Hand-over note after the visit to the regional vocational-training authority

They equip workshops at their colleges and buy by open tender. They want a small six-axis industrial robot arm for teaching machine loading, handling and dry polishing. Offers are scored on price and on how well a college technician can keep the arm running. We expect to build 200 a year.

What the tender asks:
- Payload 3 kg rated and 5 kg at most, with its centre 50 mm beyond the tool face. Reach 890 mm from the base axis to the tool face.
- The three main axes reach at least 120°/s, the wrist axes 180°/s. The base turns at least 150° each way.
- Repeatability ±0.1 mm, for loading chucks.
- It bolts to their existing stands: a top 250 mm square, with four M12 threads on a 180 mm square. Tools fit ISO 9409-1-31.5-4-M5.
- Mass at most 60 kg, because the stands are moved between rooms.
- The control cabinet is separate. It gives 230 V single-phase and allows 1.9 kW of motors in all.
- The arm holds still when power fails, and still knows its position after eight weeks switched off.
- Students will drive it into its end stops. A full-speed hit with 5 kg on any main axis may cost a cheap part, not a new arm.
- One shift a day, indoors, with polishing dust and coolant mist.
- Motors and gears must be obtainable from more than one maker. A technician changes any motor or cable with hand tools.

To win we need a works cost below €5,500 without the cabinet.

Our own shop turns, mills, welds and does sheet metal. We have regular suppliers for extrusions, forgings, mouldings, printed parts, all the usual kinds of casting, heat treatment and coating.

**Design reasoning**

**What the load asks of each axis**

I start with the arm stretched out level and 5 kg on it. I allow 2 kg for the head, 3 kg for the forearm, 4 kg for the elbow and 10 kg for the upper arm. With links of 414 and 350 mm, the load hangs about 0.89 m from the shoulder.

- J2, static: 9.81 × (5×0.89 + 2×0.79 + 3×0.70 + 4×0.41 + 10×0.25) = 120 N m.
- J3: 9.81 × (5×0.48 + 2×0.38 + 3×0.29) = 40 N m.
- J4 and J5: the load is 130 mm from the wrist centre, so about 7 N m with the head.
- J6: 5 kg gripped 50 mm off its axis needs 2.5 N m.
- J1 lifts nothing, but it turns about 9.7 kg m². With 110 N m it reaches 2.6 rad/s in 0.23 s.

The cabinet's 1.9 kW goes out as 400, 750, 400, 200, 100 and 50 W from J1 to J6. At 3,000 rpm, 750 W is 2.4 N m. Through 121:1 that is 290 N m before losses, so the reducer sets J2's rating of 160 N m. The others are rated at 110, 65, 18, 18 and 5 N m. Every axis has margin.

Gear play decides the reducer type. One arc minute at 890 mm is 0.26 mm, so ordinary planetary gears of several minutes are out. J3 to J6 get strain wave units of sizes 25, 17, 17 and 14. For J2 the size 25 unit, at 67 N m, is too weak, so it gets a two-stage cycloidal unit. J1 gets the same one, because it also stands shock better. All six bring their own main bearings, and all motors have standard 40, 60 or 80 frames, spring-applied brakes and multi-turn encoders.

**Where the arm stands**

A central upper arm would sit best in a forked turret, with a second bearing bored in line. I put the arm beside the turret instead, 158 mm from the base axis, on the reducer's own bearing. The elbow brings the forearm back to the middle plane, so the last three axes meet at one point in the plane of J1. The price is a twist in the upper arm of 14 kg × 9.81 × 0.158 = 22 N m, which is small.

The pedestal could be a closed cast column. Two 12 mm plates between a foot and a 35 mm top plate do the same with no pattern, and leave the J1 motor in the open. They stand 124 mm apart, for a motor adapter of 122. The foot is 220 mm square.

**Links without dies**

The cost aim rules out dies. If one costs about €30,000, five housings at 200 arms a year add €750 to each arm in the first year. So the turret, shoulder housing, elbow bracket, elbow housing and wrist housing are sand-cast in A356, hardened to T6 and milled on their seats. The shoulder, wrist and belt covers are printed in PA12. Most plates are laser-cut, and adapters are turned from 6061.

A one-piece cast upper arm would need a long core. I use a 6061 tube, 65 outside and 5 thick, between two turned flanges. The harness runs inside it. The forearm is a shorter tube, 60 outside.

**The wrist**

With its motor in line, J5 would stick out sideways by the motor's 95 mm. I lay the motor 75 mm behind the axis and drive through a 1:1 toothed belt, and the belt's cover adds only 21 mm. The J6 motor lies inside a milled 6061 head. The head hangs between the J5 reducer and a small ball bearing whose outer ring floats, so that the two don't fight.

**Students and end stops**

A full-speed hit on J1 with the arm stretched carries ½ × 9.7 × 2.6² = 33 J. On a pad 8 mm thick I estimate 20 kN, about 105 mm from the axis, which makes 2.1 kN m. I make the pads 16 mm thick. They are at most half as stiff, so the force falls by √2, to 14 kN and 1.5 kN m, and the base keeps 160° of turn each way. A steel wedge on the turret meets polyurethane pads on a steel block. Both are screwed and dowelled on, so they can be changed. On J2 and J3 a cast lug runs between two buffers, at an estimated 13 and 5 kN.

That hit is also the tube's worst case. About three quarters of the moment, 1.1 kN m, passes its lower end. The turned end there is 61.9 outside and 55 inside. Its two 5.2 mm pin holes lie at the most strained fibres and leave a section modulus of about 7,800 mm³, so it sees about 140 MPa against a yield near 240, before the peak at the holes' edges. That peak is two to three times as high and passes yield, and turning the pins a quarter turn would only put their holes where a J2 hit strains the tube. So the wall there must be made thicker before release. With 8 mm pads the section would see about 200. The four foot bolts each hold 1,500 / (4 × 0.127) = 3.0 kN of shear, which M12 does by friction: at class 8.8, about 40 kN of preload × 0.1 is 4 kN.

**Cables**

Hollow-shaft reducers would hide the cables, but they cost more and the joint must be opened to change a cable. I take the harness past J1 to J4 in outside conduit loops. By my estimate they never bend tighter than three conduit diameters. Each motor has a power and brake cable and a screened encoder cable, both plugged. At J5, two thin cables wind on and off a drum instead of twisting.

Six encoders at 0.1 mA draw 0.8 Ah in eight weeks. One AA lithium cell holds about 2.4 Ah. I fit two behind diodes, so one can be changed while the other keeps the counts. The model has only the bare board yet.

**Building and mending it**

The columns are pinned and welded to the foot, which is then faced. The J1 drive is built on the top plate at the bench. The flanges are screwed to their housings before the tube is bonded in; the cross pins can still be driven, since they go through the rims. On the pedestal then come the turret, upper arm, elbow, J4 drive, forearm and wrist. The wrist unplugs as a whole at a connector plate. On J3 and J4 a set screw is reached through the adapter, so the motor draws out while the reducer stays shut. Notches on each joint take a 3 mm gauge blade at zero, and an M10 thread on the turret takes a lifting eye.

**Check against the tender**

- Payload: met on static torque at 5 kg on every axis; J2 comes closest, with 120 of its 160 N m.
- Reach: met. The links add up to 894, but J3 stops at 75° up, which leaves the arm slightly bent and gives 891. In return it never reaches the dead-straight position, where control is poor. An upper arm of 410 would give 887 and miss by 3 mm.
- Speed: met. At 3,000 rpm the axes give 149, 149, 178, 222, 222 and 353°/s, against 120 and 180.
- Base turn: met, 160° each way against 150°.
- Repeatability: to be tested. J1 is the risk, since no weight takes up its play. ±0.1 mm allows 0.2 / 0.26 = 0.77 arc minute, so its reducer must be bought with less, or each chuck approached from one side.
- Stand and tool face: met. The 220 mm foot fits the 250 mm top, with four 14 mm holes on the 180 mm square; the flange has four M5 on 31.5 mm.
- Mass: estimated at 56 kg, of which 54 are the parts and 2 the conduits and cables; to be weighed against the 60 allowed.
- Supply: met, 1.9 kW at 230 V.
- Power failure: brakes on all six axes, J5's through its belt; holding to be tested. Eight weeks' memory: by the sum above, met once the board carries its diodes and fresh cells; old cells must be changed before such a break.
- Stop hits: missed at J2, and at J1 by the peak at the tube's pin holes; J3 is to be tested. At the J2 buffer's seat I estimate 160 MPa at one point, against a yield of 165. That leaves too little in hand, so the J2 buffers must be thicker to soften the blow. Thicker buffers push their cast bosses away from the lug, so their thickness and the bosses' new shape have to be worked out together. The tube's bond, and the J2 and J3 bearings at about 1.3 and 0.6 kN m, also need proof. J4 to J6 have software limits only.
- Dust and mist: the gears have input seals and O-rings, but their output seals must be confirmed with the makers; covers, motors and plugs are to be tested. The gears' life at one shift a day has still to be worked out.
- Supply of spares: standard frames and bolt patterns serve it; second sources are to be confirmed.
- Repair: to be tested. The J6 motor comes out only together with its reducer. The J2 and J3 motors take their brakes along, and the arm would fall on the technician, so a folding pipe stand with a V head, adjustable in height, is to come with each arm; it isn't in the model yet. It goes under the level arm before the motor's screws are slackened, and carries 120 / 0.3 = 400 N at the upper-arm tube or 40 / 0.2 = 200 N at the forearm. An arm that has stopped high is first let down onto it by two people, with that one brake released from the cabinet.
- Cost: not costed, so the €5,500 isn't shown; quotes for the motors and reducers must come first. Sand castings, tubes, laser-cut plates, printed covers and outside cables serve it.

Two more weak spots: the J2 loop comes close to the J1 loop with the base near −125° and the arm leaning back, and the arm carries no air or signal line for a gripper. The loops' gap has to be worked out, and a guide added if they touch. The two lines must be added, unless the buyer, still to be asked, brings their own.

The model that follows still has the thin J2 buffers and the thin tube wall at the pins, and I can't release it for building until both are thicker.

design.py (build123d, millimetres) builds the pieces and their assembly, and ends with product, the parts list, where each made piece names the folder of its shop programs. Its other words: bodies: what moves as one, the first standing still; joins: how the copies of a body hold; joints: a tree, each at 0 in the pose drawn; couples: gears, screws, belts and cables; cables: drawn only; order: each copy with the way it comes from, and how far; show: about six seconds of the product at work; stands: false if it is held, hung or bolted down; mounted: what a wall, door or bench holds; edge: stands at a table's edge; yearly: how many are made in a year; spec: the ratings, loads, sizes and flows of such a product; drives: what moves each axis; tools: tool points with their payload; unit: two parts of one bought reducer or screw. Part 1 of 5:

FILE: design.py
"""Six-axis arm with tubular links: 3 kg rated, 5 kg at most, 890 reach to the flange. The arm points along -x."""

import math
from dataclasses import dataclass, replace
from functools import cache

from build123d import *


# ---- axes
J2_X, J2_Z = -50, 420  # shoulder axis, from the J1 axis and the mounting face
ARM_Y, ARM_L = 158, 414  # upper arm: its plane, and J2 to J3
J4_RISE, FORE_L, HEAD_L = 20, 350, 80  # J3 up to J4, J3 to the wrist centre, wrist centre to the flange
J3_POSE, J5_POSE = 1.5, 12  # forearm and head are raised by these angles
J1_RANGE, J2_RANGE, J3_RANGE = 160, (110, 70), (75, 60)  # each way; forward and back from upright; up and down from level
OVERRUN = 1.5  # the buffers touch this many degrees past the range
NOTCH_W, NOTCH_DEPTH = 3, 2  # a 3 gauge blade enters the two notches of a joint at its zero

# ---- threads and fits
PITCH = {3: 0.5, 4: 0.7, 5: 0.8, 6: 1, 8: 1.25, 10: 1.5, 16: 1.5, 20: 1.5, 25: 1.5, 32: 1.5}
CLEAR = {3: 3.4, 4: 4.5, 5: 5.5, 6: 6.6, 8: 9, 10: 11, 12: 14}
SLIP = 0.04  # a spigot is this much under its seat
TIGHT = 0.02  # a dowel's hole or a bearing's journal grips by this much, and a dowel's other hole is this much over
BOND_LINE = 0.05  # epoxy, all round the upper-arm tube in its flanges
FLOAT = 0.3  # axial room of a support bearing, so that it doesn't fight the reducer's own
LEAD = 0.5  # lead-in chamfer
DRAFT, SLIGHT_DRAFT = 2, 1.2  # of the castings, degrees
LUG_BLEND = 3  # at the roots of the stops' cast lugs, bosses and rib


@dataclass(frozen=True)
class Plug:
    """Latching cable plug with two rows of contacts: width, height and length of its grip and of its nose."""
    grip: tuple
    nose: tuple


# an encoder's nose is wider and flatter than the power nose beside it, so neither enters the other's socket
LARGE_PLUG, MIDDLE_PLUG, SMALL_PLUG = Plug((20, 16, 22), (14, 12, 10)), Plug((15, 11, 14), (13, 9, 8)), Plug((14, 10, 14), (12, 8, 8))
ENCODER_PLUG, PLUG_KEY, LEAD_SOCKET_L = Plug((17, 8, 12), (15, 6, 7)), 2, 14
MICRO_PLUG, MICRO_ENCODER_PLUG = Plug((7.5, 11, 11), (6, 9, 4.5)), Plug((6.5, 11, 11), (5, 10, 4.5))  # on edge, side by side in the head's trunnion


@dataclass(frozen=True)
class ConduitElbow:
    """It seats on z = 0 and bends toward +x. A lock nut on its stub, or a flange, keeps its heading."""
    conduit: float
    body: int
    way: int
    bend: int  # radius
    angle: int = 90
    stub: tuple = ()  # thread and length
    ears: tuple = ()  # circle of the flange's two M4 screws, and the angle of the first
    gland: bool = False
    sleeve: int = 0  # the hole in the bracket that its spigot lines


@dataclass(frozen=True)
class Stop:
    """A lug that runs between two buffers, each on a cast boss."""
    r: int  # of the buffers, from the joint's axis
    y: int  # of the buffers
    lug: int  # its thickness
    buffer: tuple  # diameter, length and thread
    ends: tuple  # where the lug points when it touches, anticlockwise from +x as seen from the near side
    boss: tuple  # its corners: along the lug, across it, and radius


@dataclass(frozen=True)
class Servo:
    """AC servo with brake and multi-turn encoder. Its flange face is z = 0, and the shaft points to +z."""
    watts: int
    frame: int
    corner: int  # across the corners
    pilot: int
    pcd: int
    screw: int
    flange: int
    shaft: int
    shaft_l: int
    key: int
    end_screw: int
    length: int
    brake_l: int
    encoder_l: int
    outlet: tuple  # width, length and height of the lead outlet, and how far from the motor's end its middle lies
    grams: int
    plug: Plug  # of the power and brake lead
    entry: int = 1  # the outlet looks toward the shaft (1), away from it (-1) or out from the flank (0)
    encoder_plug: Plug = ENCODER_PLUG
    flying: bool = False  # it has flying leads in place of sockets


@dataclass(frozen=True)
class Wave:
    """Hat-type strain wave unit. Its mounting face is z = 0, and the output looks to +z."""
    size: int
    ratio: int
    od: int
    ring_l: int
    pcd: int
    count: int
    screw: int
    out_d: int
    length: float
    out_pcd: int
    out_count: int
    dowel: tuple  # diameter and length of the pin that clocks the link to the output
    flex_d: int
    pilot: int
    hub: int
    seal: tuple  # outside and width of the lip seal on the hub
    cord: float
    grams: int


MOTOR_750 = Servo(750, 80, 105, 70, 90, 6, 8, 19, 35, 6, 5, 125, 34, 22, (44, 62, 22, 38), 3000, LARGE_PLUG)
MOTOR_400 = Servo(400, 60, 80, 50, 70, 5, 7, 14, 30, 5, 5, 122, 30, 22, (38, 14, 14, 11), 1700, MIDDLE_PLUG)
J1_MOTOR = replace(MOTOR_400, entry=-1)
MOTOR_200 = Servo(200, 60, 80, 50, 70, 5, 7, 11, 30, 4, 4, 120, 34, 24, (38, 14, 14, 11), 1250, MIDDLE_PLUG)
MOTOR_100 = Servo(100, 40, 53, 30, 46, 4, 5, 8, 25, 3, 3, 95, 21, 17, (14, 10, 6, 60), 600, SMALL_PLUG, -1, flying=True)
MOTOR_50 = Servo(50, 40, 53, 30, 46, 4, 5, 8, 25, 3, 3, 80, 21, 17, (16, 12, 5, 44), 500, MICRO_PLUG, 0, MICRO_ENCODER_PLUG)
MOTOR_PILOT_L = 3
# housings and output faces have the SHF pattern
WAVE_25 = Wave(25, 100, 110, 20, 102, 12, 4, 85, 32, 77, 16, (4, 12), 64, 50, 24, (35, 6), 1.5, 1310)
WAVE_17 = Wave(17, 80, 80, 17, 74, 12, 3, 60, 26.5, 54, 16, (3, 8), 42, 34, 18, (28, 5), 1, 570)
WAVE_14 = Wave(14, 50, 70, 15, 64, 8, 3, 50, 23.5, 44, 8, (3, 8), 35, 27, 14, (22, 4), 0.6, 410)
WAVE_PHASE = 22.5  # of the first output thread
HUB_GAP, HUB_SET_Z, HUB_SET_ANGLE, HUB_SET_SCREW = 4, 7.5, 105, (4, 4)  # J3 and J4: hub and set screw from the motor's face, and from its key
SEAL_WASHERS = {5: (5.2, 9, 1), 3: (3.2, 6, 0.5)}  # copper, under the end screws
WAVE_BRIM, WAVE_HUB_L, WAVE_PILOT_L = 2.5, 4, 2
RECESS = 2.5  # a link's recess round a strain wave output

# ---- cycloidal reducer of J1 and J2: z = 0 is the seat of its flange, and the output looks to +z
RV_RATIO = 121
RV_OD, RV_FLANGE, RV_PCD, RV_COUNT = 145, 20, 133, 16
RV_PILOT, RV_PILOT_L, RV_NOSE, RV_NOSE_TOP = 124, 10, 118, 38
RV_OUT_D, RV_OUT_Z, RV_REAR_D, RV_REAR_Z, RV_RECESS = 105, 45, 96, -13, 2
RV_OUT_PCD, RV_OUT_ANGLES, RV_OUT_GRIP = 72, (-30, 0, 30, 150, 180, 210), 14
RV_DOWEL, RV_DOWEL_PCD, RV_WASHER = (8, 16), 80, (10.5, 18, 1.6)  # the washers are hardened
RV_HUB, RV_HUB_END, RV_SHAFT_END, RV_PINION, RV_GEAR_Z = 30, -27.5, -2, 20, (26, 34)
RV_CRANK_R, RV_CRANK_D, RV_THROW, RV_DISC_D, RV_DISC_T, RV_DISC_Z = 27.5, 12, 1, 100, 8, (1, 9.5)
RV_SEAL, RV_SEAL_Z, RV_SEAL_LAND = (42, 7), -25, 36
RV_SINK_D = 146  # counterbore for the flange

# ---- pedestal
FOOT, FOOT_T, FOOT_R, FOOT_BOLTS, FOOT_DOWEL_X = 220, 19, 6, 180, 92  # 20 plate, faced underneath
FOOT_BOLT, FOOT_WASHER = (12, 18, 7.5), (13, 24, 2.5)  # ISO 4017: thread, across flats, head
FOOT_WINDOW, FOOT_WINDOW_X, FOOT_WINDOW_R = (104, 96), -22, 20
COLUMN_Y, COLUMN_T, COLUMN_TOP = 62, 12, 240  # inner face, thickness, top edge
COLUMN_OUTLINE = [(-92, FOOT_T, 0), (50, FOOT_T, 0), (50, 32, 8), (-35, 100, 50), (-35, 195, 30), (88, 214, 8), (88, COLUMN_TOP, 0), (-92, COLUMN_TOP, 0)]
COLUMN_SCREWS_X, COLUMN_DOWEL_X, COLUMN_PINS_X, COLUMN_PIN = (-78, -54, 54, 78), -66, (-76, 24), (6, 24)
TOP, TOP_T, TOP_R, TOP_EDGE, TOP_BORE, TOP_SINK = 184, 35, 14, 1.5, 100, 5
J1_Z = 262  # seat of the J1 reducer
J1_ADAPTER_D, J1_ADAPTER_T, J1_ADAPTER_SPIGOT, J1_ADAPTER_PCD, J1_GREASE_PCD = 122, 10, 8, 111, 82
J1_MOTOR_TURN = 135  # the fixed conduit passes along a flat of the motor
STOP_BLOCK, STOP_BLOCK_T, STOP_BLADE, STOP_SCREWS, STOP_GRIP = (100, 34), 25, (16, 63), (22, 15), 14  # J1: its foot, blade and screws as x and z
STOP_DOWEL, STOP_DOWEL_X = (12, 32), 39  # two dowels take the blow in the block, and two in the turret's lug
STOP_PAD = (16, 23)  # thickness and height
BULKHEAD_TURN, BULKHEAD_AT, BULKHEAD_EAR = 30, (50, 54, 165), (29, 27)  # where the fixed conduit ends: its heading; along, across and up
BULKHEAD_T, BULKHEAD_R, BULKHEAD_W, BULKHEAD_START, BULKHEAD_SCREWS_X = 3, 3, 52, -88, (-79, -55)

# ---- connector box
SHEET, SHEET_R = 2, 2
BOX_X, BOX_W, BOX_H = (40, 110), 116, 118
BOX_GAP, BOX_PLAY, BOX_LIP, BOX_TAB, BOX_SCREW_Z = 0.5, 0.2, 22, 24, (30, 88)
LID_LIP, LID_REAR_LIP, LID_SCREW_X, LID_SCREW_Z = 20, 11, (70, 96), 105
CLINCH = (5.4, 0.9, 7.9, 2)  # self-clinching nut M4: diameter and length of shank and body
EARTH_SCREW, EARTH_STUD, EARTH_STUD_AT = (100, 22), (5, 10), (80, 45)  # of the foot plate, and of the box
EARTH_BAR, EARTH_BAR_X, EARTH_BAR_SCREWS = (8, 72, 10), 85, (-32, 32)
EARTH_WAYS, EARTH_WAY_D, EARTH_WAY_Z = [7 * k - 24.5 for k in range(8)], 4, 3.5  # one for each motor, the connector and the pedestal
SCREEN_X, SCREEN_W, SCREEN_T, SCREEN_LEGS, SCREEN_FOOT, SCREEN_TOP = 70, 8, 1.5, (-37, 26), 12, 54  # the bridge of the screen clips
EARTH_WASHER = (5.3, 10, 1)  # serrated, under each ring terminal
BOX_FLOOR_SCREWS = [*[(x, y) for x in (54, 96) for y in (-42, 42)], EARTH_SCREW]
SOCKET_AT, SOCKET_FLANGE, SOCKET_SCREWS, SOCKET_CUT = (-14, 58), (43, 93, 5), (32, 83), (35, 60)  # size 10B
SOCKET_L, SOCKET_INSERT, HOOD, HOOD_ENTRIES = 27, 12, (43, 73, 66), (17, -17)
FRONT_CONDUIT, FRONT_GLAND = (8, 50), (-30, 26)
ENCODER_LEAD_D, CLIP_T, CLIP_MOUTH = 4.5, 0.8, 3
SCREEN_CLIPS = [(-34, FRONT_GLAND[1]), *[(FRONT_CONDUIT[0] + 6.5 * k, SCREEN_TOP + 3) for k in range(-2, 3)]]  # y and z, from J1 to J6
BEAD, GASKET = (6, 7), (8, 3)  # width and height of the sealant in the floor's seams, and of the foam under the lid
BOARD, BOARD_T, BOARD_X, BOARD_HOLES, STANDOFF_L = (54, 76), 1.6, 74, (44, 66), 8

# ---- turret: z = 0 is the output face of J1
TURRET_Z = J1_Z + RV_OUT_Z
TURRET_R, TURRET_FOOT_T, TURRET_FOOT_EDGE, TURRET_SINK = 66, 24, 7, 36
BARREL_R, BARREL_Y, BARREL_PARTING, BARREL_EDGE = 79, (28, 87), 50, 15
TURRET_CORNERS = [(-53, 0, 16), (54, 0, 16), (44, 48, 26)]  # centre and radius of the upright's lower corners
TURRET_SWEEP, UPRIGHT_Y, BARREL_FLARE = (40, 40, -4), 66, 18  # blend from foot to upright: radius, angle, start
J2_Y, J2_MOTOR_Y, J2_MOTOR_SEAT, J2_ROOM_D, J2_ROOM_Y = 67, 30, 108, 104, 51
J2_PHASE, J2_GREASE_ANGLES, EYE_Y, EYE_SPOT = 11.25, (67.5, 202.5), 44, (25, 3)  # vent and inlet in the barrel's side; seat of a DIN 580 M10 lifting eye
J1_RIB, J1_LUG_Y, J1_LUG_H = (90, 33, 8), (92, 124), 25  # the rib under the shoulder: width, height, corner; the steel lug on its end
J1_LUG_HEAD, J1_LUG_ROOT, J1_LUG_SCREW_X, J1_LUG_DOWEL_X = (80, 28), 2, 11, 30  # width and height of its head, and the radius under it
J2_STOP = Stop(88, 100, 30, (25, 15, 6), (90 + J2_RANGE[0] + OVERRUN, 90 - J2_RANGE[1] - OVERRUN), ((66, 26, 0), (107, 26, 5), (100, 54, 10), (38, 66, 0)))
J2_BOSS_NEAR, J2_RIM_D = 42, 162
J2_BOSS_WEB = ((66, 2, 0), (78, 2, 0), (79, 24, 20), (102, 27, 0), (102, 35, 0), (66, 35, 0))  # sweeps a boss's struck side into the barrel
BRACKET_X, BRACKET_W, BRACKET_T, BRACKET_Z, BRACKET_SCREWS = (46, 80), 44, 8, 22, (54, 10)  # its root
BRACKET_TURN, BRACKET_ARM, BRACKET_TIP = 22, 75, 36  # from the knee to the elbows, which pass 10 clear of the top plate's corners, and beyond them

# ---- upper arm
TUBE_D, TUBE_WALL, TUBE_END_D = 65, 5, 62
SOCKET_D, FLANGE_T, FLANGE_PCD, FLANGE_SPIGOT_D, FLANGE_SPIGOT_L = 92, 10, 80, 70, 15
FLANGE_PIN, FLANGE_KEY, FLANGE_KEY_ANGLE, SOCKET_CORE = (5, 18), (5, 12), 30, 58  # cross pins and clocking dowel
SHOULDER_TOP, SHOULDER_R, SHOULDER_Y = 105, 58, (-49, 34)  # from the crossing of J2 and the tube's axis
SHOULDER_BELLY, SHOULDER_BACK_R, SHOULDER_MOUTH, SHOULDER_WALL = -8, 55, 91, 7
SHOULDER_NECK = [(5, 56, -44, 29, 3.5), (25, 55.5, -45, 32, 3.2), (45, 53, -45.5, 37, 2.8), (65, 49.5, -46, 42.5, 2.4), (85, 47, -46, 45.5, 2.1),
                 (105, 46, -46, 46, 2)]  # z, half width, near, far, fullness
SHOULDER_COVER_H, SHOULDER_COVER_PCD, SHOULDER_COVER_FLAT, COVER_WALL = 16, 99, 22, 2.5
SHOULDER_LUG = [(-69.5, 75, 3), (-59, 75, 6), (-42, 60, 0), (-36, 60, 0), (-36, 101, 0), (-69.5, 101, 3)]  # of the J2 stop, in y and z
ELBOW_BOTTOM, ELBOW_R, ELBOW_Y, ELBOW_BACK_R = -70, 57, (-48, 32), 50  # from the crossing of J3 and the tube's axis
ELBOW_NECK = [(-6, 51, -43, 26, 3.2), (-22, 50, -44, 30, 2.8), (-38, 48, -45, 38, 2.4), (-54, 46.5, -46, 44.5, 2.1), (-70, 46, -46, 46, 2)]
ELBOW_TUNNEL, ELBOW_SEAT, ELBOW_COVER_PCD, ELBOW_OUTLET = 83, 86, 92, (-38, 54, 38)  # outlet: z, x, boss
J3_ADAPTER_T, J3_ADAPTER_SPIGOT = 12, 3
J3_Y = ARM_Y + ELBOW_Y[0] - J3_ADAPTER_T
J3_STOP = Stop(67, 79, 24, (16, 12, 5), (90 + J3_RANGE[0] + OVERRUN, 90 - J3_RANGE[1] - OVERRUN), ((56, 21, 3), (78, 21, 3), (72, 38, 8), (43, 46, 3)))
ELBOW_LUG, ELBOW_SPOT_D = [(-88, 53, 3), (-40, 49, 0), (-6, 49, 0), (-42, 77, 20), (-88, 77, 4)], 116  # of the J3 stop, in y and z
ELBOW_LUG_ROOT, ELBOW_LUG_FLARE, ELBOW_LUG_FLARE_R = 36, (-68, -54), 10  # behind the buffers the lug thickens to its root, between these y

# ---- elbow housing and forearm: distances forward of J3
LUG_S, LUG_R, LUG_BORE, LUG_RIM, LUG_SPOT = (48, 95), 50, 82, 2, 14  # the rim stands round the adapter's spot face, which runs on into the keel
WEB_Y, WEB_PARTING, WEB_R, WEB_CORNER, HUB_D, HUB_GRIP = (51, 64), 58, 50, 8, 92, 11
LUG_BEVEL, WEB_TOP = 26, 42  # the lug falls away at this angle toward the web, whose front is this high
KEEL_WALL, KEEL_TOP, KEEL_PLAN = 6.5, 20, [(-80, -4), (-40, -4), (36, 46)]
TEE_FLAT, TEE_BOSS, TEE_SCREWS = (74, 54), (44, 24, 6), (-8, 8)  # the conduit tee's seat: forward and out; its boss
WEB_EAR, WEB_TAB = (60, 0, 27), (14, 64)  # carry the rear buffer and the zero notch
J4_S, J4_ADAPTER_T, J4_ADAPTER_PCD = 56, 12, 91
J4_BEARING, RETAINER_T, RETAINER_BORE, RETAINER_PCD = (65, 85, 10), 3, 80, 93
J4_SHAFT_D, J4_SHAFT_BORE, J4_SHAFT_FLOOR, J4_SHAFT_END, J4_SHOULDER_D = 76, 63, 18, 172, 71
J4_INLET_S, J4_INLET_SEAT, J4_INLET_SPOT, J4_INLET_BORE = 136, 36, 25, 61  # the conduit's elbow swings clear of the retainer as it is screwed in
FORE_D, FORE_BORE, FORE_THIN_BORE, FORE_THIN_L, FORE_LAP, FORE_COLLAR = 60, 48, 50, 32, 25, (66, 3)

# ---- wrist: from the wrist centre, +x toward the elbow
CHEEK_Y, CHEEK_T, CHEEK_R, CHEEK_X, CHEEK_NOSE = (-48, -38), 12, 46, 32, (-12, 26, 16)  # nose: centre and radius of its corners
NEAR_COVER_H, NEAR_COVER_EDGE, NEAR_COVER_SCREWS = 20, 10, [(x, side * z) for x, z in ((-20, 34), (36, 41)) for side in (1, -1)]
TUNNEL_X, TUNNEL_NEAR, TUNNEL_H, TUNNEL_R, TUNNEL_CORNER, WRIST_WALL = (53, 105), -44, 46, 7, 15, 3.5  # the J5 leads lie along the motor as it goes in
WRIST_WINDOW, WRIST_EDGE, WRIST_WAY = (62, 24), 1, 33  # for the J6 leads: out of the tunnel, and into the head
WRIST_FLARE = ((118, -4), (94, -28), 18)  # their cored way from the neck round the J5 motor: from, to and diameter
PLATE_D, PLATE_PCD, PLATE_ROWS = 47, 41, (6.5, -5.5)  # the connector plate on the spigot's end, and its power and encoder sockets
NECK_X, NECK_BORE = 118, 32
NECK_ROWS = [(82, -40, 48, 24), (91, -39, 47, 25.5), (100, -37, 42, 27.5), (109, -33, 35, 29), (118, -30, 30, 30)]  # x, near, far, half height
J5_Y, J5_COVER_T, J5_MOTOR_X, BELT_SLOT = 56.5, 5, 75, 3
SIDE_Y = J5_Y + J5_COVER_T
PAD_X, PAD_H, PAD_R, PAD_T = (46, 111), 70, 11, 13
SIDE_T, SIDE_R, SIDE_SCREWS, SIDE_DOWELS = 8, 41, [(x, z) for x in (59, 99) for z in (29, -29)], [(77, 29), (77, -29)]
J5_INPUT_D, J5_SHAFT_L, J5_BEARING = 44, 30, (25, 37, 7)
FAR_COVER_X, FAR_COVER_W, FAR_COVER_H, FAR_COVER_R, FAR_COVER_SCREWS = (-34, 103), 49, 21, 8, [(-27, 0), (46, 17), (46, -17)]
BELT_PITCH, BELT_W, BELT_BACK, BELT_LAND = 3, 6, 0.8, 0.38  # HTD 3M
BELT_TOOTH = [(0.35, 1.15), (0.65, 0.94), (0.88, 0.55), (1.1, 0)]
PULLEY_TEETH, PULLEY_FACE, PULLEY_RIM, PULLEY_HUB, PULLEY_GAP = 20, 7.5, (23, 1), (16, 6), 1.2
PULLEY_GROOVE = (2.3, 1.9, 1.3)  # mouth, root, depth
HEAD_R, HEAD_NEAR, HEAD_NECK, HEAD_POCKET, HEAD_POCKET_R = 33, -33, 26, (-26, 21, 42), 5.5  # the pocket passes the J6 motor's sockets
HEAD_SCREW_ANGLES, HEAD_SCREW_Y, TRUNNION_BORE, TRUNNION_COLLAR = (67.5, 90, 112.5, 247.5, 270, 292.5), -24, 20, 28
# the two J6 cables wind on and off a drum on the trunnion, one over the other, from a loop that ends on a saddle; they bend, and don't twist
FLEX_D, DRUM_R, DRUM_WALL, DRUM_FLOOR = 4, 18, 1.5, 9  # the cables; the barrel, and its flange's height over the trunnion's end
DRUM_GATE, DRUM_TIE = (-67, 30), -80  # the gap by which they come out, and their tie, anticlockwise from the head's x
DRUM_SLEEVE, DRUM_BARB, DRUM_TONGUE, DRUM_KEY = (8, 1.2), (0.5, 2), 6.5, 3  # length and wall; height and length of the barbs, their width, and the key's depth
SADDLE_AT, SADDLE_TURN, SADDLE_L, SADDLE_FOOT, SADDLE_SCREWS = (42, -29), -45, 10, (11, 18, 2.5), (-10.5, 5.5)
TIE_W, TIE_T, TIE_HEAD = 2.5, 1, (3.6, 4.7, 5)
J6_ADAPTER_T, J6_ADAPTER_SPIGOT = 6, (58, 2)
TOOL_D, TOOL_L, TOOL_BASE, TOOL_PCD, TOOL_RECESS, TOOL_DOWEL = 40, 12.5, (56, 6.5), 31.5, (20, 6), 5  # ISO 9409-1-31.5-4-M5
TOOL_GRIP = 3  # under its screws, whose heads lie below the foot of the spigot
J6_S = HEAD_L - TOOL_L - WAVE_14.length

# ---- conduits by joint, and their fittings by thread: conduit, body, bore, across flats, length
CONDUITS = {"pedestal": 34.5, "J1": 28.5, "J2": 25, "J3": 25, "J4": 15.8}  # PA12, for flexing at three diameters; their leads fill about half of them
FITTINGS = {32: (CONDUITS["pedestal"], 43, 26, 43, 30), 20: (21, 27, 16, 27, 22)}
STUB_L, LONG_STUB_L, NUT_T = 9, 15, 5
ELBOW_BASE, ELBOW_MOUTH_L, ELBOW_PLAY = 4, 14, 1  # an elbow in a tapped hole stands this much over its lock nut, so that it can be turned to any heading
ELBOWS = {"J1": ConduitElbow(CONDUITS["J1"], 36, 24, 28, ears=(50, 60)), "turret": ConduitElbow(CONDUITS["J2"], 43, 26, 25, ears=(60, 120), gland=True, sleeve=30),
          "J2": ConduitElbow(CONDUITS["J2"], 33, 20, 28, 45, (25, STUB_L)), "J3": ConduitElbow(CONDUITS["J3"], 33, 20, 24, stub=(25, LONG_STUB_L)),
          "J4": ConduitElbow(CONDUITS["J4"], 21, 12, 18, stub=(16, LONG_STUB_L))}
ELBOW_HEADINGS = {"J1": 40, "turret": 102, "J2": 42, "J3": 110, "J4": 180}  # the first two from the turret's x
GREASE_PLUG = (8, 1, 8)  # DIN 906: thread, pitch and length

# ---- frames. The z of each of these points as its name says
UP, DOWN, FAR, NEAR = Location(), Rot(180, 0, 0), Rot(-90, 0, 0), Rot(90, 0, 0)
FRONT, BACK = Location(Plane((0, 0, 0), (0, -1, 0), (-1, 0, 0))), Location(Plane((0, 0, 0), (0, 1, 0), (1, 0, 0)))
BOX = Pos(0, 0, FOOT_T)
J1 = Pos(0, 0, J1_Z)
TURRET = Pos(0, 0, TURRET_Z)
J2 = Pos(J2_X, J2_Y, J2_Z) * FAR
SHOULDER = Pos(J2_X, ARM_Y, J2_Z)
ELBOW = SHOULDER * Pos(0, 0, ARM_L)
J3 = Pos(J2_X, J3_Y, J2_Z + ARM_L) * NEAR
FORE = Pos(J2_X, 0, J2_Z + ARM_L) * Rot(0, J3_POSE, 0)
WRIST = FORE * Pos(-FORE_L, 0, J4_RISE)
J5 = WRIST * Pos(0, J5_Y, 0) * NEAR
HEAD = WRIST * Rot(0, J5_POSE, 0)
J6 = HEAD * Pos(-J6_S, 0, 0) * FRONT


def lift(z):
    return Pos(0, 0, z)


def on_roll_axis(s):
    """On the J4 axis, s forward of J3, in the elbow housing's coordinates."""
    return Pos(-s, 0, J4_RISE) * FRONT


def spaced(count, first=0):
    return [first + 360 * k / count for k in range(count)]


def ring(place, pcd, angles):
    return [place * Rot(0, 0, a) * Pos(pcd / 2, 0, 0) for a in angles]


def radial(z, r, angles):
    return [Rot(0, 0, a) * Pos(r, 0, z) * Rot(0, 90, 0) for a in angles]


def corners(w, h):
    return [(i * w / 2, j * h / 2) for i in (-1, 1) for j in (-1, 1)]


def motor_screws(place, motor):
    return ring(place, motor.pcd, spaced(4, 45))


@dataclass
class Holes:
    """Like holes. Each place lies at a mouth, with its z out of the metal. kind: drill, flat, ream, tap or sink."""
    name: str
    places: list
    d: float
    depth: float
    kind: str = "drill"
    through: bool = False
    fine: float = 0  # the pitch, if it isn't the coarse one

    @property
    def pitch(self):
        return self.fine or PITCH[self.d]

    @property
    def drill(self):
        if self.kind == "tap":
            return round(self.d - self.pitch + 0.001, 1)
        return round(self.d - 0.2, 1) if self.kind == "ream" else self.d

    @property
    def drilled(self):
        if self.through or self.kind not in ("tap", "ream"):
            return self.depth
        return self.depth + (2 * self.pitch if self.kind == "tap" else 0.6)


def clearance(name, places, screw, depth):
    return Holes(name, places, CLEAR[screw], depth, through=True)


def cut(*groups):
    """Takes these holes out of the part that is being built."""
    for holes in groups:
        with Locations(holes.places):
            if holes.kind == "sink":
                Cone(0, holes.d / 2, holes.d / 2, align=(Align.CENTER, Align.CENTER, Align.MAX), mode=Mode.SUBTRACT)
            else:
                Cylinder(holes.d / 2, holes.depth, align=(Align.CENTER, Align.CENTER, Align.MAX), mode=Mode.SUBTRACT)
            if holes.drilled > holes.depth:
                Cylinder(holes.drill / 2, holes.drilled, align=(Align.CENTER, Align.CENTER, Align.MAX), mode=Mode.SUBTRACT)


@dataclass
class Notch:
    """A zero notch. Its place lies in the face, with z out of the metal, and it runs along x."""
    place: Location
    length: float
    depth: float = NOTCH_DEPTH


def notch(*notches):
    for mark in notches:
        with BuildSketch(Plane(mark.place)) as slot:
            with Locations((mark.length / 2, 0)):
                SlotCenterToCenter(mark.length, NOTCH_W)
        extrude(slot.sketch, amount=-mark.depth, mode=Mode.SUBTRACT)


def dowel_hole(output, pcd, angle, dowel, in_link):
    """The clocking dowel's hole: tight in the link, and a slip fit in the reducer. output lies in the reducer's face, with z toward the link."""
    (d, length), place = dowel, ring(output, pcd, [angle])[0]
    return Holes("CLOCKING DOWEL", [place * DOWN], d - TIGHT, length / 2, "ream") if in_link else Holes("DOWEL", [place], d + TIGHT, length / 2 + 0.5, "ream")


def broken(outline):
    """An outline of (r, z) corners; a third number chamfers that corner."""
    points = []
    for before, here, after in zip(outline[-1:] + outline[:-1], outline, outline[1:] + outline[:1]):
        size = here[2] if len(here) > 2 else 0
        for other in (before, after) if size else (after,):
            share = size / math.dist(here[:2], other[:2])
            points.append((here[0] + (other[0] - here[0]) * share, here[1] + (other[1] - here[1]) * share))
    return points


def turned(outline, place=UP, mode=Mode.ADD):
    """Revolves an (r, z) outline about the z of place."""
    with BuildSketch(Plane(place * NEAR)) as section:
        Polygon(*broken(outline), align=None)
    revolve(section.sketch, Axis(place.position, Plane(place).z_dir), mode=mode)


def rod(d, z0, z1, place=UP, mode=Mode.ADD):
    with Locations(place * lift((z0 + z1) / 2)):
        Cylinder(d / 2, abs(z1 - z0), mode=mode)


def bore(d, z0, z1, place=UP):
    rod(d, z0, z1, place, Mode.SUBTRACT)


def seat(d, depth, place, lead=LEAD):
    """A bore with a lead-in, from the face at place down."""
    turned([(0, -depth), (d / 2, -depth), (d / 2, -lead), (d / 2 + lead, 0), (0, 0)], place, Mode.SUBTRACT)


def rounded(outline):
    """A sketch through (u, v, radius) corners."""
    with BuildSketch() as sketch:
        Polygon(*[corner[:2] for corner in outline], align=None)
        for u, v, radius in outline:
            if radius:
                fillet(sketch.vertices().sort_by_distance((u, v, 0))[0], radius)
    return sketch.sketch


def belted(circles):
    """The sketch that a band encloses round (u, v, radius) circles, which are listed anticlockwise."""
    def normal(a, b):
        return math.atan2(b[1] - a[1], b[0] - a[0]) - math.acos((a[2] - b[2]) / math.dist(a[:2], b[:2]))

    def rim(circle, angle):
        return circle[0] + circle[2] * math.cos(angle), circle[1] + circle[2] * math.sin(angle)

    with BuildSketch() as sketch:
        with BuildLine():
            for before, here, after in zip(circles[-1:] + circles[:-1], circles, circles[1:] + circles[:1]):
                start, end = normal(before, here), normal(here, after)
                ThreePointArc(rim(here, start), rim(here, start + (end - start) % math.tau / 2), rim(here, end))
                Line(rim(here, end), rim(after, end))
        make_face()
    return sketch.sketch


def at_y(y):
    """The plane of side views: u is x, v is z, and it looks to the near side."""
    return Plane.XZ.offset(-y)


def inside_corners(part):
    """The edges at which two faces meet in a hollow crease."""
    found, rims = [], [(face, face.edges()) for face in part.faces()]
    for edge in part.edges():
        normals = [face.normal_at(edge @ 0.5) for face, rim in rims if edge in rim]
        if len(normals) == 2 and normals[0].dot(normals[1]) < 0.995 and part.solid().is_inside(edge @ 0.5 + (normals[0] - normals[1]).normalized() * 0.3):
            found.append(edge)
    return found


def edges_at_y(part, y):
    return [e for e in part.edges() if abs(e.bounding_box().min.Y - y) < 0.01 and abs(e.bounding_box().max.Y - y) < 0.01]


def stop_bosses(stop, axis, y):
    """The outlines of a stop's two bosses in the plane at y. axis lies on the joint's axis, at y = 0."""
    return [axis * Pos(0, y, 0) * NEAR * Rot(0, 0, end) * rounded([(u, side * v, radius) for u, v, radius in stop.boss][::side])
            for end, side in zip(stop.ends, (1, -1))]


def buffer_threads(stop, axis):
    _, length, thread = stop.buffer
    seats = [axis * Pos(0, stop.y, 0) * NEAR * Rot(0, 0, end) * Pos(stop.r, side * (stop.lug / 2 + length), 0) * Rot(side * 90, 0, 0)
             for end, side in zip(stop.ends, (1, -1))]
    return Holes("BUFFERS", seats, thread, 2 * thread + 1, "tap")


def buffer_seat(stop):
    """Length and width of the flat that is milled for a buffer. The boss ends at its edge."""
    return 2 * stop.buffer[0] + 4, stop.buffer[0] + 1


def cut_buffer_seats(stop, threads):
    with Locations(threads.places):
        Box(*buffer_seat(stop), stop.buffer[1] / 2, align=(Align.CENTER, Align.CENTER, Align.MIN), mode=Mode.SUBTRACT)
    cut(threads)


def stop_lug(stop, outline):
    """A lug on the parting x = 0; its flanks meet the buffers."""
    extrude(Plane.YZ * rounded(outline), amount=stop.lug / 2, both=True, taper=DRAFT)


def motor_section(motor, relieved=True):
    with BuildSketch() as section:
        Rectangle(motor.frame, motor.frame)
        Circle(motor.corner / 2, mode=Mode.INTERSECT)
        with PolarLocations(motor.pcd / 2, 4, 45):
            if relieved:  # room for the screw heads and the key
                with Locations((motor.screw, 0)):
                    SlotCenterToCenter(2 * motor.screw, 1.75 * motor.screw + 1.5, mode=Mode.SUBTRACT)
            else:
                Circle(CLEAR[motor.screw] / 2, mode=Mode.SUBTRACT)
    return section.sketch


def motor_stations(motor):
    """Where the stator meets the brake, and the brake the encoder."""
    return motor.brake_l + motor.encoder_l - motor.length, motor.encoder_l - motor.length


def motor_outlet(motor):
    """How far behind the flange the middle of the lead outlet lies. It stands on the +y side."""
    return motor.outlet[3] - motor.length


def outlet_block(motor, z0, z1):
    """The part of the lead outlet that stands between z0 and z1."""
    wide, long, high, _ = motor.outlet
    z0, z1 = max(z0, motor_outlet(motor) - long / 2), min(z1, motor_outlet(motor) + long / 2)
    if z1 > z0:
        with BuildSketch(Plane.XY.offset(z0)) as section:
            with Locations((0, motor.frame / 2 + high / 2 - 4)):
                RectangleRounded(wide, high + 8, 4 if high > 8 else 0.5)
        extrude(section.sketch, amount=z1 - z0)


def motor_sockets(motor):
    """Where the power lead and the encoder lead leave the outlet. Their z is the way out."""
    wide, long, high, _ = motor.outlet
    if motor.entry:
        return [Pos(side * wide / 4, motor.frame / 2 + high / 2, motor_outlet(motor) + motor.entry * long / 2) * (UP if motor.entry > 0 else DOWN)
                for side in (1, -1)]
    return [Pos(side * wide / 4, motor.frame / 2 + high, motor_outlet(motor)) * FAR for side in (1, -1)]


def plug_nose(plug, place, mode):
    """A plug's nose, keyed by a cut corner, or its socket."""
    (wide, high, length), grip = plug.nose, TIGHT * (mode == Mode.ADD)
    with BuildSketch(Plane(place)) as nose:
        Rectangle(wide + grip, high + grip)
        chamfer(nose.vertices().sort_by_distance((wide, high, 0))[0], PLUG_KEY)
    extrude(nose.sketch, amount=-length, mode=mode)


def cut_sockets(motor):
    if not motor.flying:
        for plug, place in zip((motor.plug, motor.encoder_plug), motor_sockets(motor)):
            plug_nose(plug, place, Mode.SUBTRACT)


@cache
def make_plug(plug):
    wide, high, length = plug.grip
    with BuildPart() as body:
        with BuildSketch():
            RectangleRounded(wide, high, 1.5)
        extrude(amount=length)
        chamfer(body.faces().sort_by(Axis.Z)[-1].edges(), 0.8)
        plug_nose(plug, UP, Mode.ADD)
    return body.part


def socket_tail(plug, grip=0):
    """The part of a lead's socket that clips into a plate, and so the plate's cut-out."""
    with BuildSketch() as tail:
        RectangleRounded(plug.grip[0] - 1 + grip, plug.grip[1] - 1 + grip, 1)
    return tail.sketch


@cache
def make_lead_socket(plug):
    """Ends a flying lead, and grips it. It seats on z = 0."""
    with BuildPart() as socket:
        with BuildSketch():
            RectangleRounded(*plug.grip[:2], 1.5)
        extrude(amount=LEAD_SOCKET_L)
        extrude(socket_tail(plug, 2 * TIGHT), amount=-SHEET)
        plug_nose(plug, lift(LEAD_SOCKET_L), Mode.SUBTRACT)
    return socket.part


@cache
def make_motor_stator(motor):
    back, _ = motor_stations(motor)
    with BuildPart() as stator:
        extrude(motor_section(motor, False), amount=-motor.flange)
        extrude(motor_section(motor), amount=back)
        outlet_block(motor, back, 0)
        turned([(0, 0), (motor.pilot / 2 - SLIP / 2, 0), (motor.pilot / 2 - SLIP / 2, MOTOR_PILOT_L, LEAD), (0, MOTOR_PILOT_L)])
        bore(motor.shaft + 0.06, back, MOTOR_PILOT_L)
        bore(0.55 * motor.frame, back + 6, -motor.flange - 4)
        cut_sockets(motor)
    return stator.part


@cache
def make_motor_brake(motor):
    front, back = motor_stations(motor)
    with BuildPart() as brake:
        extrude(Plane.XY.offset(front) * motor_section(motor), amount=back - front)
        outlet_block(motor, back, front)
        bore(motor.shaft + 2, back, front)
        bore(0.7 * motor.frame, front - 8, front - 3)  # room of the friction disc
        cut_sockets(motor)
    return brake.part


@cache
def make_motor_encoder(motor):
    _, front = motor_stations(motor)
    with BuildPart() as encoder:
        with BuildSketch(Plane.XY.offset(front)):
            RectangleRounded(0.85 * motor.frame, 0.85 * motor.frame, 0.3 * motor.frame)
        extrude(amount=-motor.encoder_l)
        fillet(encoder.faces().sort_by(Axis.Z)[0].edges(), motor.frame / 15)
        outlet_block(motor, -motor.length, front)
        bore(0.65 * motor.frame, 4 - motor.length, front)
        cut_sockets(motor)
    return encoder.part


def key_block(motor, end, length, mode=Mode.ADD, play=0):
    """The shaft's parallel key, on the +x side, or its keyway."""
    with Locations((motor.shaft / 2, 0, end - length / 2)):
        Box(0.8 * motor.key + 5 * play, motor.key + play, length, mode=mode)


@cache
def make_motor_rotor(motor):
    brake, encoder = motor_stations(motor)
    with BuildPart() as rotor:
        turned([(0, encoder - 8), (motor.shaft / 2, encoder - 8), (motor.shaft / 2, motor.shaft_l, LEAD), (0, motor.shaft_l)])
        rod(0.55 * motor.frame - 1.2, brake + 7, -motor.flange - 5)  # magnets
        rod(0.7 * motor.frame - 2, brake - 7, brake - 4)  # friction disc
        rod(0.55 * motor.frame, encoder - 8, encoder - 6)  # code disc
        key_block(motor, motor.shaft_l - 1, motor.shaft_l / 2)
        cut(Holes("END", [lift(motor.shaft_l)], motor.end_screw, 3 * motor.end_screw, "tap"))
    return rotor.part


def groove(d, cord, z, way):
    """Outline of a face groove for the O-ring of mean diameter d; it is sunk from z along way."""
    return [(d / 2 - 0.68 * cord, z), (d / 2 + 0.68 * cord, z), (d / 2 + 0.68 * cord, z + way * 0.8 * cord), (d / 2 - 0.68 * cord, z + way * 0.8 * cord)]


RV_FACE_RING, RV_PILOT_RING, RV_RING_Z = (40, 2), (122.8, 2), -5  # mean diameter and cord


@cache
def make_rv_case():
    pilot, low = RV_PILOT / 2 - SLIP / 2, RV_PILOT_RING[0] / 2 - RV_PILOT_RING[1] / 2
    with BuildPart() as case:
        turned([(RV_REAR_D / 2 + 0.03, -RV_PILOT_L), (pilot, -RV_PILOT_L, LEAD), (pilot, RV_RING_Z - 1.4), (low, RV_RING_Z - 1.4), (low, RV_RING_Z + 1.4),
                (pilot, RV_RING_Z + 1.4),
                (pilot, 0), (RV_OD / 2, 0, LEAD), (RV_OD / 2, RV_FLANGE, LEAD), (RV_NOSE / 2, RV_FLANGE), (RV_NOSE / 2, RV_NOSE_TOP, 1),
                (RV_OUT_D / 2 + 0.03, RV_NOSE_TOP),
                (RV_OUT_D / 2 + 0.03, RV_FLANGE - 1), (RV_DISC_D / 2 + RV_THROW + 0.5, RV_FLANGE - 1), (RV_DISC_D / 2 + RV_THROW + 0.5, 0),
                (RV_REAR_D / 2 + 0.03, 0)])
        cut(clearance("FLANGE", ring(lift(RV_FLANGE), RV_PCD, spaced(RV_COUNT)), 6, RV_FLANGE))
    return case.part


RV_OUTPUT_THREADS = Holes("OUTPUT", ring(lift(RV_OUT_Z), RV_OUT_PCD, RV_OUT_ANGLES), 10, 19, "tap")
RV_CRANKS, RV_PILLARS, RV_PILLAR_D = [Pos(0, side * RV_CRANK_R, 0) for side in (-1, 1)], ring(UP, 68, (0, 180)), 20
RV_SPUR_D = 2 * RV_CRANK_R - RV_PINION - 1


def rv_dowel(output, in_link=True):
    return dowel_hole(output, RV_DOWEL_PCD, 90, RV_DOWEL, in_link)


@cache
def make_rv_carrier():
    """Output flange and rear flange, tied by two pillars. It runs in the case's pair of angular-contact bearings."""
    with BuildPart() as carrier:
        turned([(13, RV_FLANGE - 1), (RV_OUT_D / 2 - SLIP / 2, RV_FLANGE - 1), (RV_OUT_D / 2 - SLIP / 2, RV_OUT_Z, LEAD), (13, RV_OUT_Z)])
        turned([(RV_HUB / 2 + 1.5, RV_REAR_Z), (RV_REAR_D / 2, RV_REAR_Z, LEAD), (RV_REAR_D / 2, 0), (RV_HUB / 2 + 1.5, 0)])
        for place in RV_PILLARS:
            rod(RV_PILLAR_D, 0, RV_FLANGE, place)
        for place in RV_CRANKS:
            bore(RV_CRANK_D + 0.06, RV_REAR_Z + 2, RV_GEAR_Z[0], place)
            bore(RV_SPUR_D + 2, RV_GEAR_Z[0] - 0.1, RV_GEAR_Z[1] + 0.1, place)
        turned(groove(*RV_FACE_RING, RV_OUT_Z, -1), mode=Mode.SUBTRACT)
        cut(RV_OUTPUT_THREADS, rv_dowel(lift(RV_OUT_Z), False))
    return carrier.part


@cache
def make_rv_crank():
    with BuildPart() as crank:
        rod(RV_CRANK_D, RV_REAR_Z + 2.1, RV_GEAR_Z[1])
        rod(RV_SPUR_D, *RV_GEAR_Z)
        for z, side in zip(RV_DISC_Z, (1, -1)):
            rod(RV_CRANK_D + 6, z, z + RV_DISC_T, Pos(side * RV_THROW, 0, 0))
    return crank.part


@cache
def make_rv_disc():
    with BuildPart() as disc:
        rod(RV_DISC_D, 0, RV_DISC_T)
        bore(RV_PINION + 2 * RV_THROW + 4, 0, RV_DISC_T)
        for place in RV_CRANKS:
            bore(RV_CRANK_D + 6.06, 0, RV_DISC_T, place)
        for place in RV_PILLARS:
            bore(RV_PILLAR_D + 2 * RV_THROW + 2, 0, RV_DISC_T, place)
    return disc.part


@cache
def make_rv_input(motor):
    with BuildPart() as gear:
        turned([(CLEAR[5] / 2, RV_SHAFT_END), (motor.shaft / 2 + 0.01, RV_SHAFT_END), (motor.shaft / 2 + 0.01, RV_HUB_END, LEAD), (RV_HUB / 2, RV_HUB_END),
                (RV_HUB / 2, 0.5, 1),
                (RV_PINION / 2 - 1.5, 0.5), (RV_PINION / 2 - 1.5, RV_GEAR_Z[0] - 2), (RV_PINION / 2, RV_GEAR_Z[0] - 1), (RV_PINION / 2, RV_GEAR_Z[1] + 2, LEAD),
                (CLEAR[5] / 2, RV_GEAR_Z[1] + 2)])
        key_block(motor, RV_SHAFT_END, RV_SHAFT_END - RV_HUB_END, Mode.SUBTRACT, 0.04)
    return gear.part


def wave_rings(wave):
    """Mean diameter and cord of the O-rings in the mounting face and in the output face."""
    return (wave.pilot + 3 * wave.cord + 3, wave.cord), (wave.flex_d + 2.4 + 2 * wave.cord, wave.cord)


def wave_screws(wave, place, first=0):
    return ring(place, wave.pcd, spaced(wave.count, first))


def wave_output_threads(wave):
    return Holes("OUTPUT", ring(lift(wave.length), wave.out_pcd, spaced(wave.out_count, WAVE_PHASE)), wave.screw, wave.screw * 2.5, "tap")


def wave_dowel(wave, output, in_link=True):
    return dowel_hole(output, wave.out_pcd, WAVE_PHASE + 180 / wave.out_count, wave.dowel, in_link)


@cache
def make_wave_ring(wave):
    """Outer ring of the crossed roller bearing."""
    mid, roller, inner = (WAVE_BRIM + wave.ring_l) / 2, wave.screw - 0.5, wave.out_d / 2 + 0.03
    with BuildPart() as outer:
        turned([(inner, WAVE_BRIM), (wave.od / 2, WAVE_BRIM), (wave.od / 2, wave.ring_l, 0.3), (inner, wave.ring_l), (inner, mid + roller),
                (inner + roller, mid), (inner, mid - roller)])
        cut(clearance("RING", wave_screws(wave, lift(wave.ring_l)), wave.screw, wave.ring_l))
    return outer.part


@cache
def make_wave_flexspline(wave):
    r = wave.flex_d / 2
    with BuildPart() as flexspline:
        turned([(wave.pilot / 2, 0, 0.3), (wave.od / 2, 0), (wave.od / 2, WAVE_BRIM), (r + 0.6, WAVE_BRIM), (r + 0.6, wave.length - 1), (r, wave.length - 1),
                (r, WAVE_BRIM), (wave.pilot / 2, WAVE_BRIM)])
        turned(groove(*wave_rings(wave)[0], 0, 1), mode=Mode.SUBTRACT)
        cut(clearance("BRIM", wave_screws(wave, lift(WAVE_BRIM)), wave.screw, WAVE_BRIM))
    return flexspline.part


@cache
def make_wave_output(wave):
    """Circular spline with the inner ring and rollers of the crossed roller bearing."""
    mid, roller, outer, r = (WAVE_BRIM + wave.ring_l) / 2, wave.screw - 0.55, wave.out_d / 2 - SLIP / 2, wave.flex_d / 2
    with BuildPart() as output:
        turned([(r + 2, WAVE_BRIM + 0.5), (outer, WAVE_BRIM + 0.5), (outer, mid - roller), (outer + roller, mid), (outer, mid + roller),
                (outer, wave.length, 0.3),
                (r + 0.8, wave.length), (r + 0.8, wave.length - 10), (r + 2, wave.length - 11)])
        turned(groove(*wave_rings(wave)[1], wave.length, -1), mode=Mode.SUBTRACT)
        cut(wave_output_threads(wave), wave_dowel(wave, lift(wave.length), False))
    return output.part


def generator_outline(wave):
    r, top = wave.flex_d / 2 - 0.05, wave.length - 1.5
    return [(wave.hub / 2, top - 7), (r, top - 7, LEAD), (r, top, 0.3)]


@cache
def make_wave_generator(wave, motor, shaft_end, web):
    top, head = wave.length - 1.5, 0.75 * motor.end_screw + 1.25
    with BuildPart() as generator:
        turned([(CLEAR[motor.end_screw] / 2, shaft_end), (motor.shaft / 2 + 0.01, shaft_end), (motor.shaft / 2 + 0.01, -WAVE_HUB_L, 0.3),
                (wave.hub / 2, -WAVE_HUB_L, LEAD), *generator_outline(wave),
                (head, top), (head, shaft_end + web), (CLEAR[motor.end_screw] / 2, shaft_end + web)])
        key_block(motor, shaft_end, shaft_end + WAVE_HUB_L, Mode.SUBTRACT, 0.04)
    return generator.part


def hub_set_screw(wave, motor, motor_z):
    return Holes("SET SCREW", radial(motor_z + HUB_SET_Z, wave.hub / 2, [HUB_SET_ANGLE]), HUB_SET_SCREW[0], (wave.hub - motor.shaft) / 2, "tap", True)


@cache
def make_blind_generator(wave, motor, motor_z):
    """Its blind bore keeps the grease from the motor. It stays in the reducer when the set screw is slackened and the motor is drawn out."""
    shaft_end, hub_end, fit = motor_z + motor.shaft_l, motor_z + HUB_GAP, motor.shaft / 2 + 0.01
    with BuildPart() as generator:
        turned([(0, shaft_end), (fit, shaft_end), (fit, hub_end, 0.3), (wave.hub / 2, hub_end, LEAD), *generator_outline(wave), (0, wave.length - 1.5)])
        key_block(motor, shaft_end, shaft_end - hub_end, Mode.SUBTRACT, 0.04)
        bore(HUB_SET_SCREW[0], -wave.hub / 2, 0, hub_set_screw(wave, motor, motor_z).places[0])
    return generator.part


@cache
def make_j5_input_shaft():
    """Wave generator with its own keyed shaft."""
    r, back = MOTOR_100.shaft / 2, -J5_COVER_T - SIDE_T
    with BuildPart() as shaft:
        turned([(0, -J5_SHAFT_L), (r, -J5_SHAFT_L, LEAD), (r, back), (6, back), (6, WAVE_BRIM + 0.1), (WAVE_17.hub / 2, WAVE_BRIM + 0.1),
                *generator_outline(WAVE_17), (0, WAVE_17.length - 1.5)])
        key_block(MOTOR_100, 1 - J5_SHAFT_L + MOTOR_100.shaft_l / 2, MOTOR_100.shaft_l / 2)
    return shaft.part


@cache
def make_j5_input_bearing():
    """The unit's input cover, with the shaft's bearings and seal. The ring screws press it on the back O-ring, and its hub is the pilot."""
    back, pilot = -J5_COVER_T - SIDE_T, J5_INPUT_D / 2 - SLIP / 2
    with BuildPart() as cover:
        turned([(6.03, back), (pilot, back, LEAD), (pilot, -J5_COVER_T), (WAVE_17.od / 2, -J5_COVER_T, 0.3), (WAVE_17.od / 2, 0), (WAVE_17.pilot / 2, 0),
                (WAVE_17.pilot / 2, WAVE_BRIM), (6.03, WAVE_BRIM)])
        cut(clearance("RING", wave_screws(WAVE_17, UP), WAVE_17.screw, J5_COVER_T))
    return cover.part


@cache
def make_lip_seal(shaft, od, width):
    with BuildPart() as seal:
        turned([(shaft / 2 + 1, 0), (od / 2, 0, 0.3), (od / 2, width), (od / 2 - 1, width), (od / 2 - 1, 1.2), (shaft / 2 + 1.6, 1.2),
                (shaft / 2 + 1.6, width - 0.5), (shaft / 2 + 0.5, width - 0.5), (shaft / 2 - 0.2, width - 1.5)])
    return seal.part


@cache
def make_o_ring(mean, cord):
    with BuildPart() as o_ring:
        Torus(mean / 2, cord / 2)
    return o_ring.part


@cache
def make_ring(inside, outside, width):
    """A washer."""
    with BuildPart() as part:
        rod(outside, 0, width)
        bore(inside, 0, width)
    return part.part

@cache
def make_buffer(d, length, thread):
    """Polyurethane, bonded to a steel disc with a stud. It seats on z = 0."""
    with BuildPart() as buffer:
        turned([(0, -2 * thread), (thread / 2, -2 * thread, 0.1 * thread), (thread / 2, 0), (d / 2, 0), (d / 2, length, 1), (0, length)])
    return buffer.part


@cache
def make_stop_pad():
    with BuildPart() as pad:
        Box(STOP_BLOCK_T, STOP_PAD[1], STOP_PAD[0], align=(Align.CENTER, Align.CENTER, Align.MIN))
    return pad.part


@cache
def make_cable_tie():
    """Round a wall and the two cables that lie against it, one over the other. Its origin is under their middle, and they run along y."""
    def loop(grow):
        back, front, corner = -FLEX_D / 2 - DRUM_WALL - grow, FLEX_D / 2 + grow, FLEX_D / 2 + grow
        return rounded([(back, -grow, grow), (front, -grow, corner), (front, 2 * FLEX_D + grow, corner), (back, 2 * FLEX_D + grow, grow)])

    with BuildPart() as tie:
        extrude(Plane.XZ * loop(TIE_T), amount=TIE_W / 2, both=True)
        extrude(Plane.XZ * loop(0), amount=TIE_W / 2, both=True, mode=Mode.SUBTRACT)
        with Locations((-FLEX_D / 2 - DRUM_WALL - TIE_T / 2, 0, 2 * FLEX_D)):
            Box(*TIE_HEAD, align=(Align.MAX, Align.CENTER, Align.MAX))
    return tie.part


@cache
def make_bearing_ring(bearing, outer):
    d, od, width = bearing
    wall, mid = 0.3 * (od - d) / 2, (d + od) / 4
    with BuildPart() as part:
        if outer:  # with balls and seals
            turned([(od / 2 - wall, 0), (od / 2, 0, 0.3), (od / 2, width, 0.3), (od / 2 - wall, width), (od / 2 - wall, width - 0.4),
                    (d / 2 + wall + 0.03, width - 0.4), (d / 2 + wall + 0.03, 0.7 * width),
                    (d / 2 + wall / 2 + 0.03, width / 2), (d / 2 + wall + 0.03, 0.3 * width), (d / 2 + wall + 0.03, 0.4), (od / 2 - wall, 0.4)])
        else:
            turned([(d / 2, 0, 0.3), (d / 2 + wall, 0), (d / 2 + wall, 0.3 * width), (d / 2 + wall / 2, width / 2), (d / 2 + wall, 0.7 * width),
                    (d / 2 + wall, width), (d / 2, width, 0.3)])
    return part.part


PULLEY_R = PULLEY_TEETH * BELT_PITCH / math.tau
PULLEY_L = PULLEY_FACE + 2 * PULLEY_RIM[1] + PULLEY_HUB[1]
PULLEY_SCREW = Holes("SET SCREW", radial(PULLEY_L - PULLEY_HUB[1] / 2, PULLEY_HUB[0] / 2, [180]), 3, PULLEY_HUB[0] / 2 - MOTOR_100.shaft / 2, "tap", True)
BELT_TEETH = PULLEY_TEETH + 2 * J5_MOTOR_X // BELT_PITCH


@cache
def make_pulley():
    mouth, root, deep = PULLEY_GROOVE
    tip = PULLEY_R - BELT_LAND
    with BuildPart() as pulley:
        with BuildSketch(Plane.XY.offset(PULLEY_RIM[1])):
            Circle(tip)
            with PolarLocations(tip, PULLEY_TEETH, 180 / PULLEY_TEETH):
                Polygon((0.2, mouth / 2), (-deep / 2, root / 2), (-deep, root / 4), (-deep, -root / 4), (-deep / 2, -root / 2), (0.2, -mouth / 2), align=None,
                        mode=Mode.SUBTRACT)
        extrude(amount=PULLEY_FACE)
        for z in (0, PULLEY_RIM[1] + PULLEY_FACE):
            rod(PULLEY_RIM[0], z, z + PULLEY_RIM[1])
        rod(PULLEY_HUB[0], PULLEY_L - PULLEY_HUB[1], PULLEY_L)
        bore(MOTOR_100.shaft + 0.02, 0, PULLEY_L)
        key_block(MOTOR_100, PULLEY_L, PULLEY_L, Mode.SUBTRACT, 0.04)
        bore(PULLEY_SCREW.d, -PULLEY_HUB[0] / 2, 0, PULLEY_SCREW.places[0])
    return pulley.part


def on_belt(s, h):
    """The point s along the pitch line, clockwise from the top of the first pulley, and h outside it."""
    half = J5_MOTOR_X + math.pi * PULLEY_R
    if s > half:
        x, y = on_belt(s - half, h)
        return J5_MOTOR_X - x, -y
    turn = max(s - J5_MOTOR_X, 0) / PULLEY_R
    return min(s, J5_MOTOR_X) + (PULLEY_R + h) * math.sin(turn), (PULLEY_R + h) * math.cos(turn)


@cache
def make_belt():
    tooth = [(-u, -BELT_LAND - deep) for u, deep in BELT_TOOTH[::-1]] + [(u, -BELT_LAND - deep) for u, deep in BELT_TOOTH]
    with BuildPart() as belt:
        with BuildSketch():
            with Locations((J5_MOTOR_X / 2, 0)):
                SlotCenterToCenter(J5_MOTOR_X, 2 * (PULLEY_R + BELT_BACK))
            Polygon(*[on_belt((k + 0.5) * BELT_PITCH + u, h) for k in range(BELT_TEETH) for u, h in tooth][::-1], align=None, mode=Mode.SUBTRACT)
        extrude(amount=BELT_W)
    return belt.part


def hexagon(flats, z0, z1, mode=Mode.ADD):
    with BuildSketch(Plane.XY.offset(z0)) as section:
        RegularPolygon(flats / 2, 6, major_radius=False)
    extrude(section.sketch, amount=z1 - z0, mode=mode)


@cache
def make_fitting(thread):
    """Straight conduit fitting: it seats on z = 0, with its thread below."""
    conduit, body, way, flats, length = FITTINGS[thread]
    with BuildPart() as fitting:
        hexagon(flats, 0, 6)
        turned([(0, -STUB_L), (thread / 2, -STUB_L, 1), (thread / 2, 1), (body / 2 - 0.5, 1), (body / 2 - 0.5, length, 2), (0, length)])
        bore(way, -STUB_L, length)
        bore(conduit + 0.5, 8, length)
    return fitting.part


def elbow_outlet(elbow):
    """The end of an elbow's bend; its z is the way of the conduit."""
    return Pos(elbow.bend, 0, ELBOW_BASE) * Rot(0, elbow.angle, 0) * Pos(-elbow.bend, 0, 0)


def elbow_ears(elbow, place):
    return ring(place, elbow.ears[0], spaced(2, elbow.ears[1]))


BRANCH, BRANCH_L, GLAND = lift(9) * Rot(-55, 0, 0), 38, (21, 15)  # the side gland of the turret's elbow: outside and bore


@cache
def make_elbow_fitting(elbow):
    """Its back is hinged, so that the leads are laid in."""
    r, way, mouth = elbow.body / 2, elbow.way / 2, elbow.conduit / 2 + 0.25
    with BuildPart() as fitting:
        rod(elbow.body, 0, ELBOW_BASE)
        if elbow.ears:
            pcd, angle = elbow.ears
            extrude(Rot(0, 0, angle) * belted([(pcd / 2, 0, 5), (0, 0, r - 1), (-pcd / 2, 0, 5), (0, 0, r - 1)]), amount=ELBOW_BASE)
            cut(clearance("EARS", elbow_ears(elbow, lift(ELBOW_BASE)), 4, ELBOW_BASE))
        else:
            thread, stub = elbow.stub
            turned([(0, -stub), (thread / 2, -stub, 1), (thread / 2, 0), (0, 0)])
        if elbow.sleeve:
            rod(elbow.sleeve - 0.6, 0.3 - BRACKET_T, 0)
        if elbow.gland:
            turned([(0, 8), (GLAND[0] / 2, 8), (GLAND[0] / 2, BRANCH_L, 1.5), (0, BRANCH_L)], BRANCH)
        for radius, mode in ((r - 0.5, Mode.ADD), (way, Mode.SUBTRACT)):
            with BuildSketch(Plane.XY.offset(ELBOW_BASE)):
                Circle(radius)
            revolve(axis=Axis((elbow.bend, 0, ELBOW_BASE), (0, 1, 0)), revolution_arc=elbow.angle, mode=mode)
        turned([(way, 0), (r, 0), (r, ELBOW_MOUTH_L, 1.5), (mouth, ELBOW_MOUTH_L), (mouth, 2), (way, 2)], elbow_outlet(elbow))
        bore(elbow.way, -LONG_STUB_L, ELBOW_BASE)
        if elbow.gland:
            bore(GLAND[1], 0, BRANCH_L, BRANCH)
    return fitting.part


@cache
def make_conduit_nut():
    """Female conduit fitting, M32: it seats on z = 0 and stands above it."""
    _, body, _, flats, length = FITTINGS[32]
    with BuildPart() as fitting:
        hexagon(flats - 3, 0, 8)
        turned([(0, 1), (body / 2 - 2, 1), (body / 2 - 2, length, 1), (0, length)])
        bore(32, 0, 8)
        bore(CONDUITS["J1"] + 0.5, 8, length)
    return fitting.part


@cache
def make_nut(thread, flats, high):
    with BuildPart() as nut:
        hexagon(flats, 0, high)
        bore(thread, 0, high)
    return nut.part


TEE_FOOT, TEE_AXIS, TEE_L, TEE_BODY = (28, 32, 5), Pos(0, -22, 20), 28, 33  # its foot, the root of its branches, its run along x from there, and its body
TEE_BRANCH, TEE_BRANCH_L = TEE_AXIS * Pos(2, 0, 0) * Rot(0, 0, -30) * NEAR, 32
TEE_OUTLET = TEE_AXIS * Rot(10, 0, 0) * Rot(0, -30, 0)  # the J4 conduit leaves 60 degrees off the run, away from the forearm
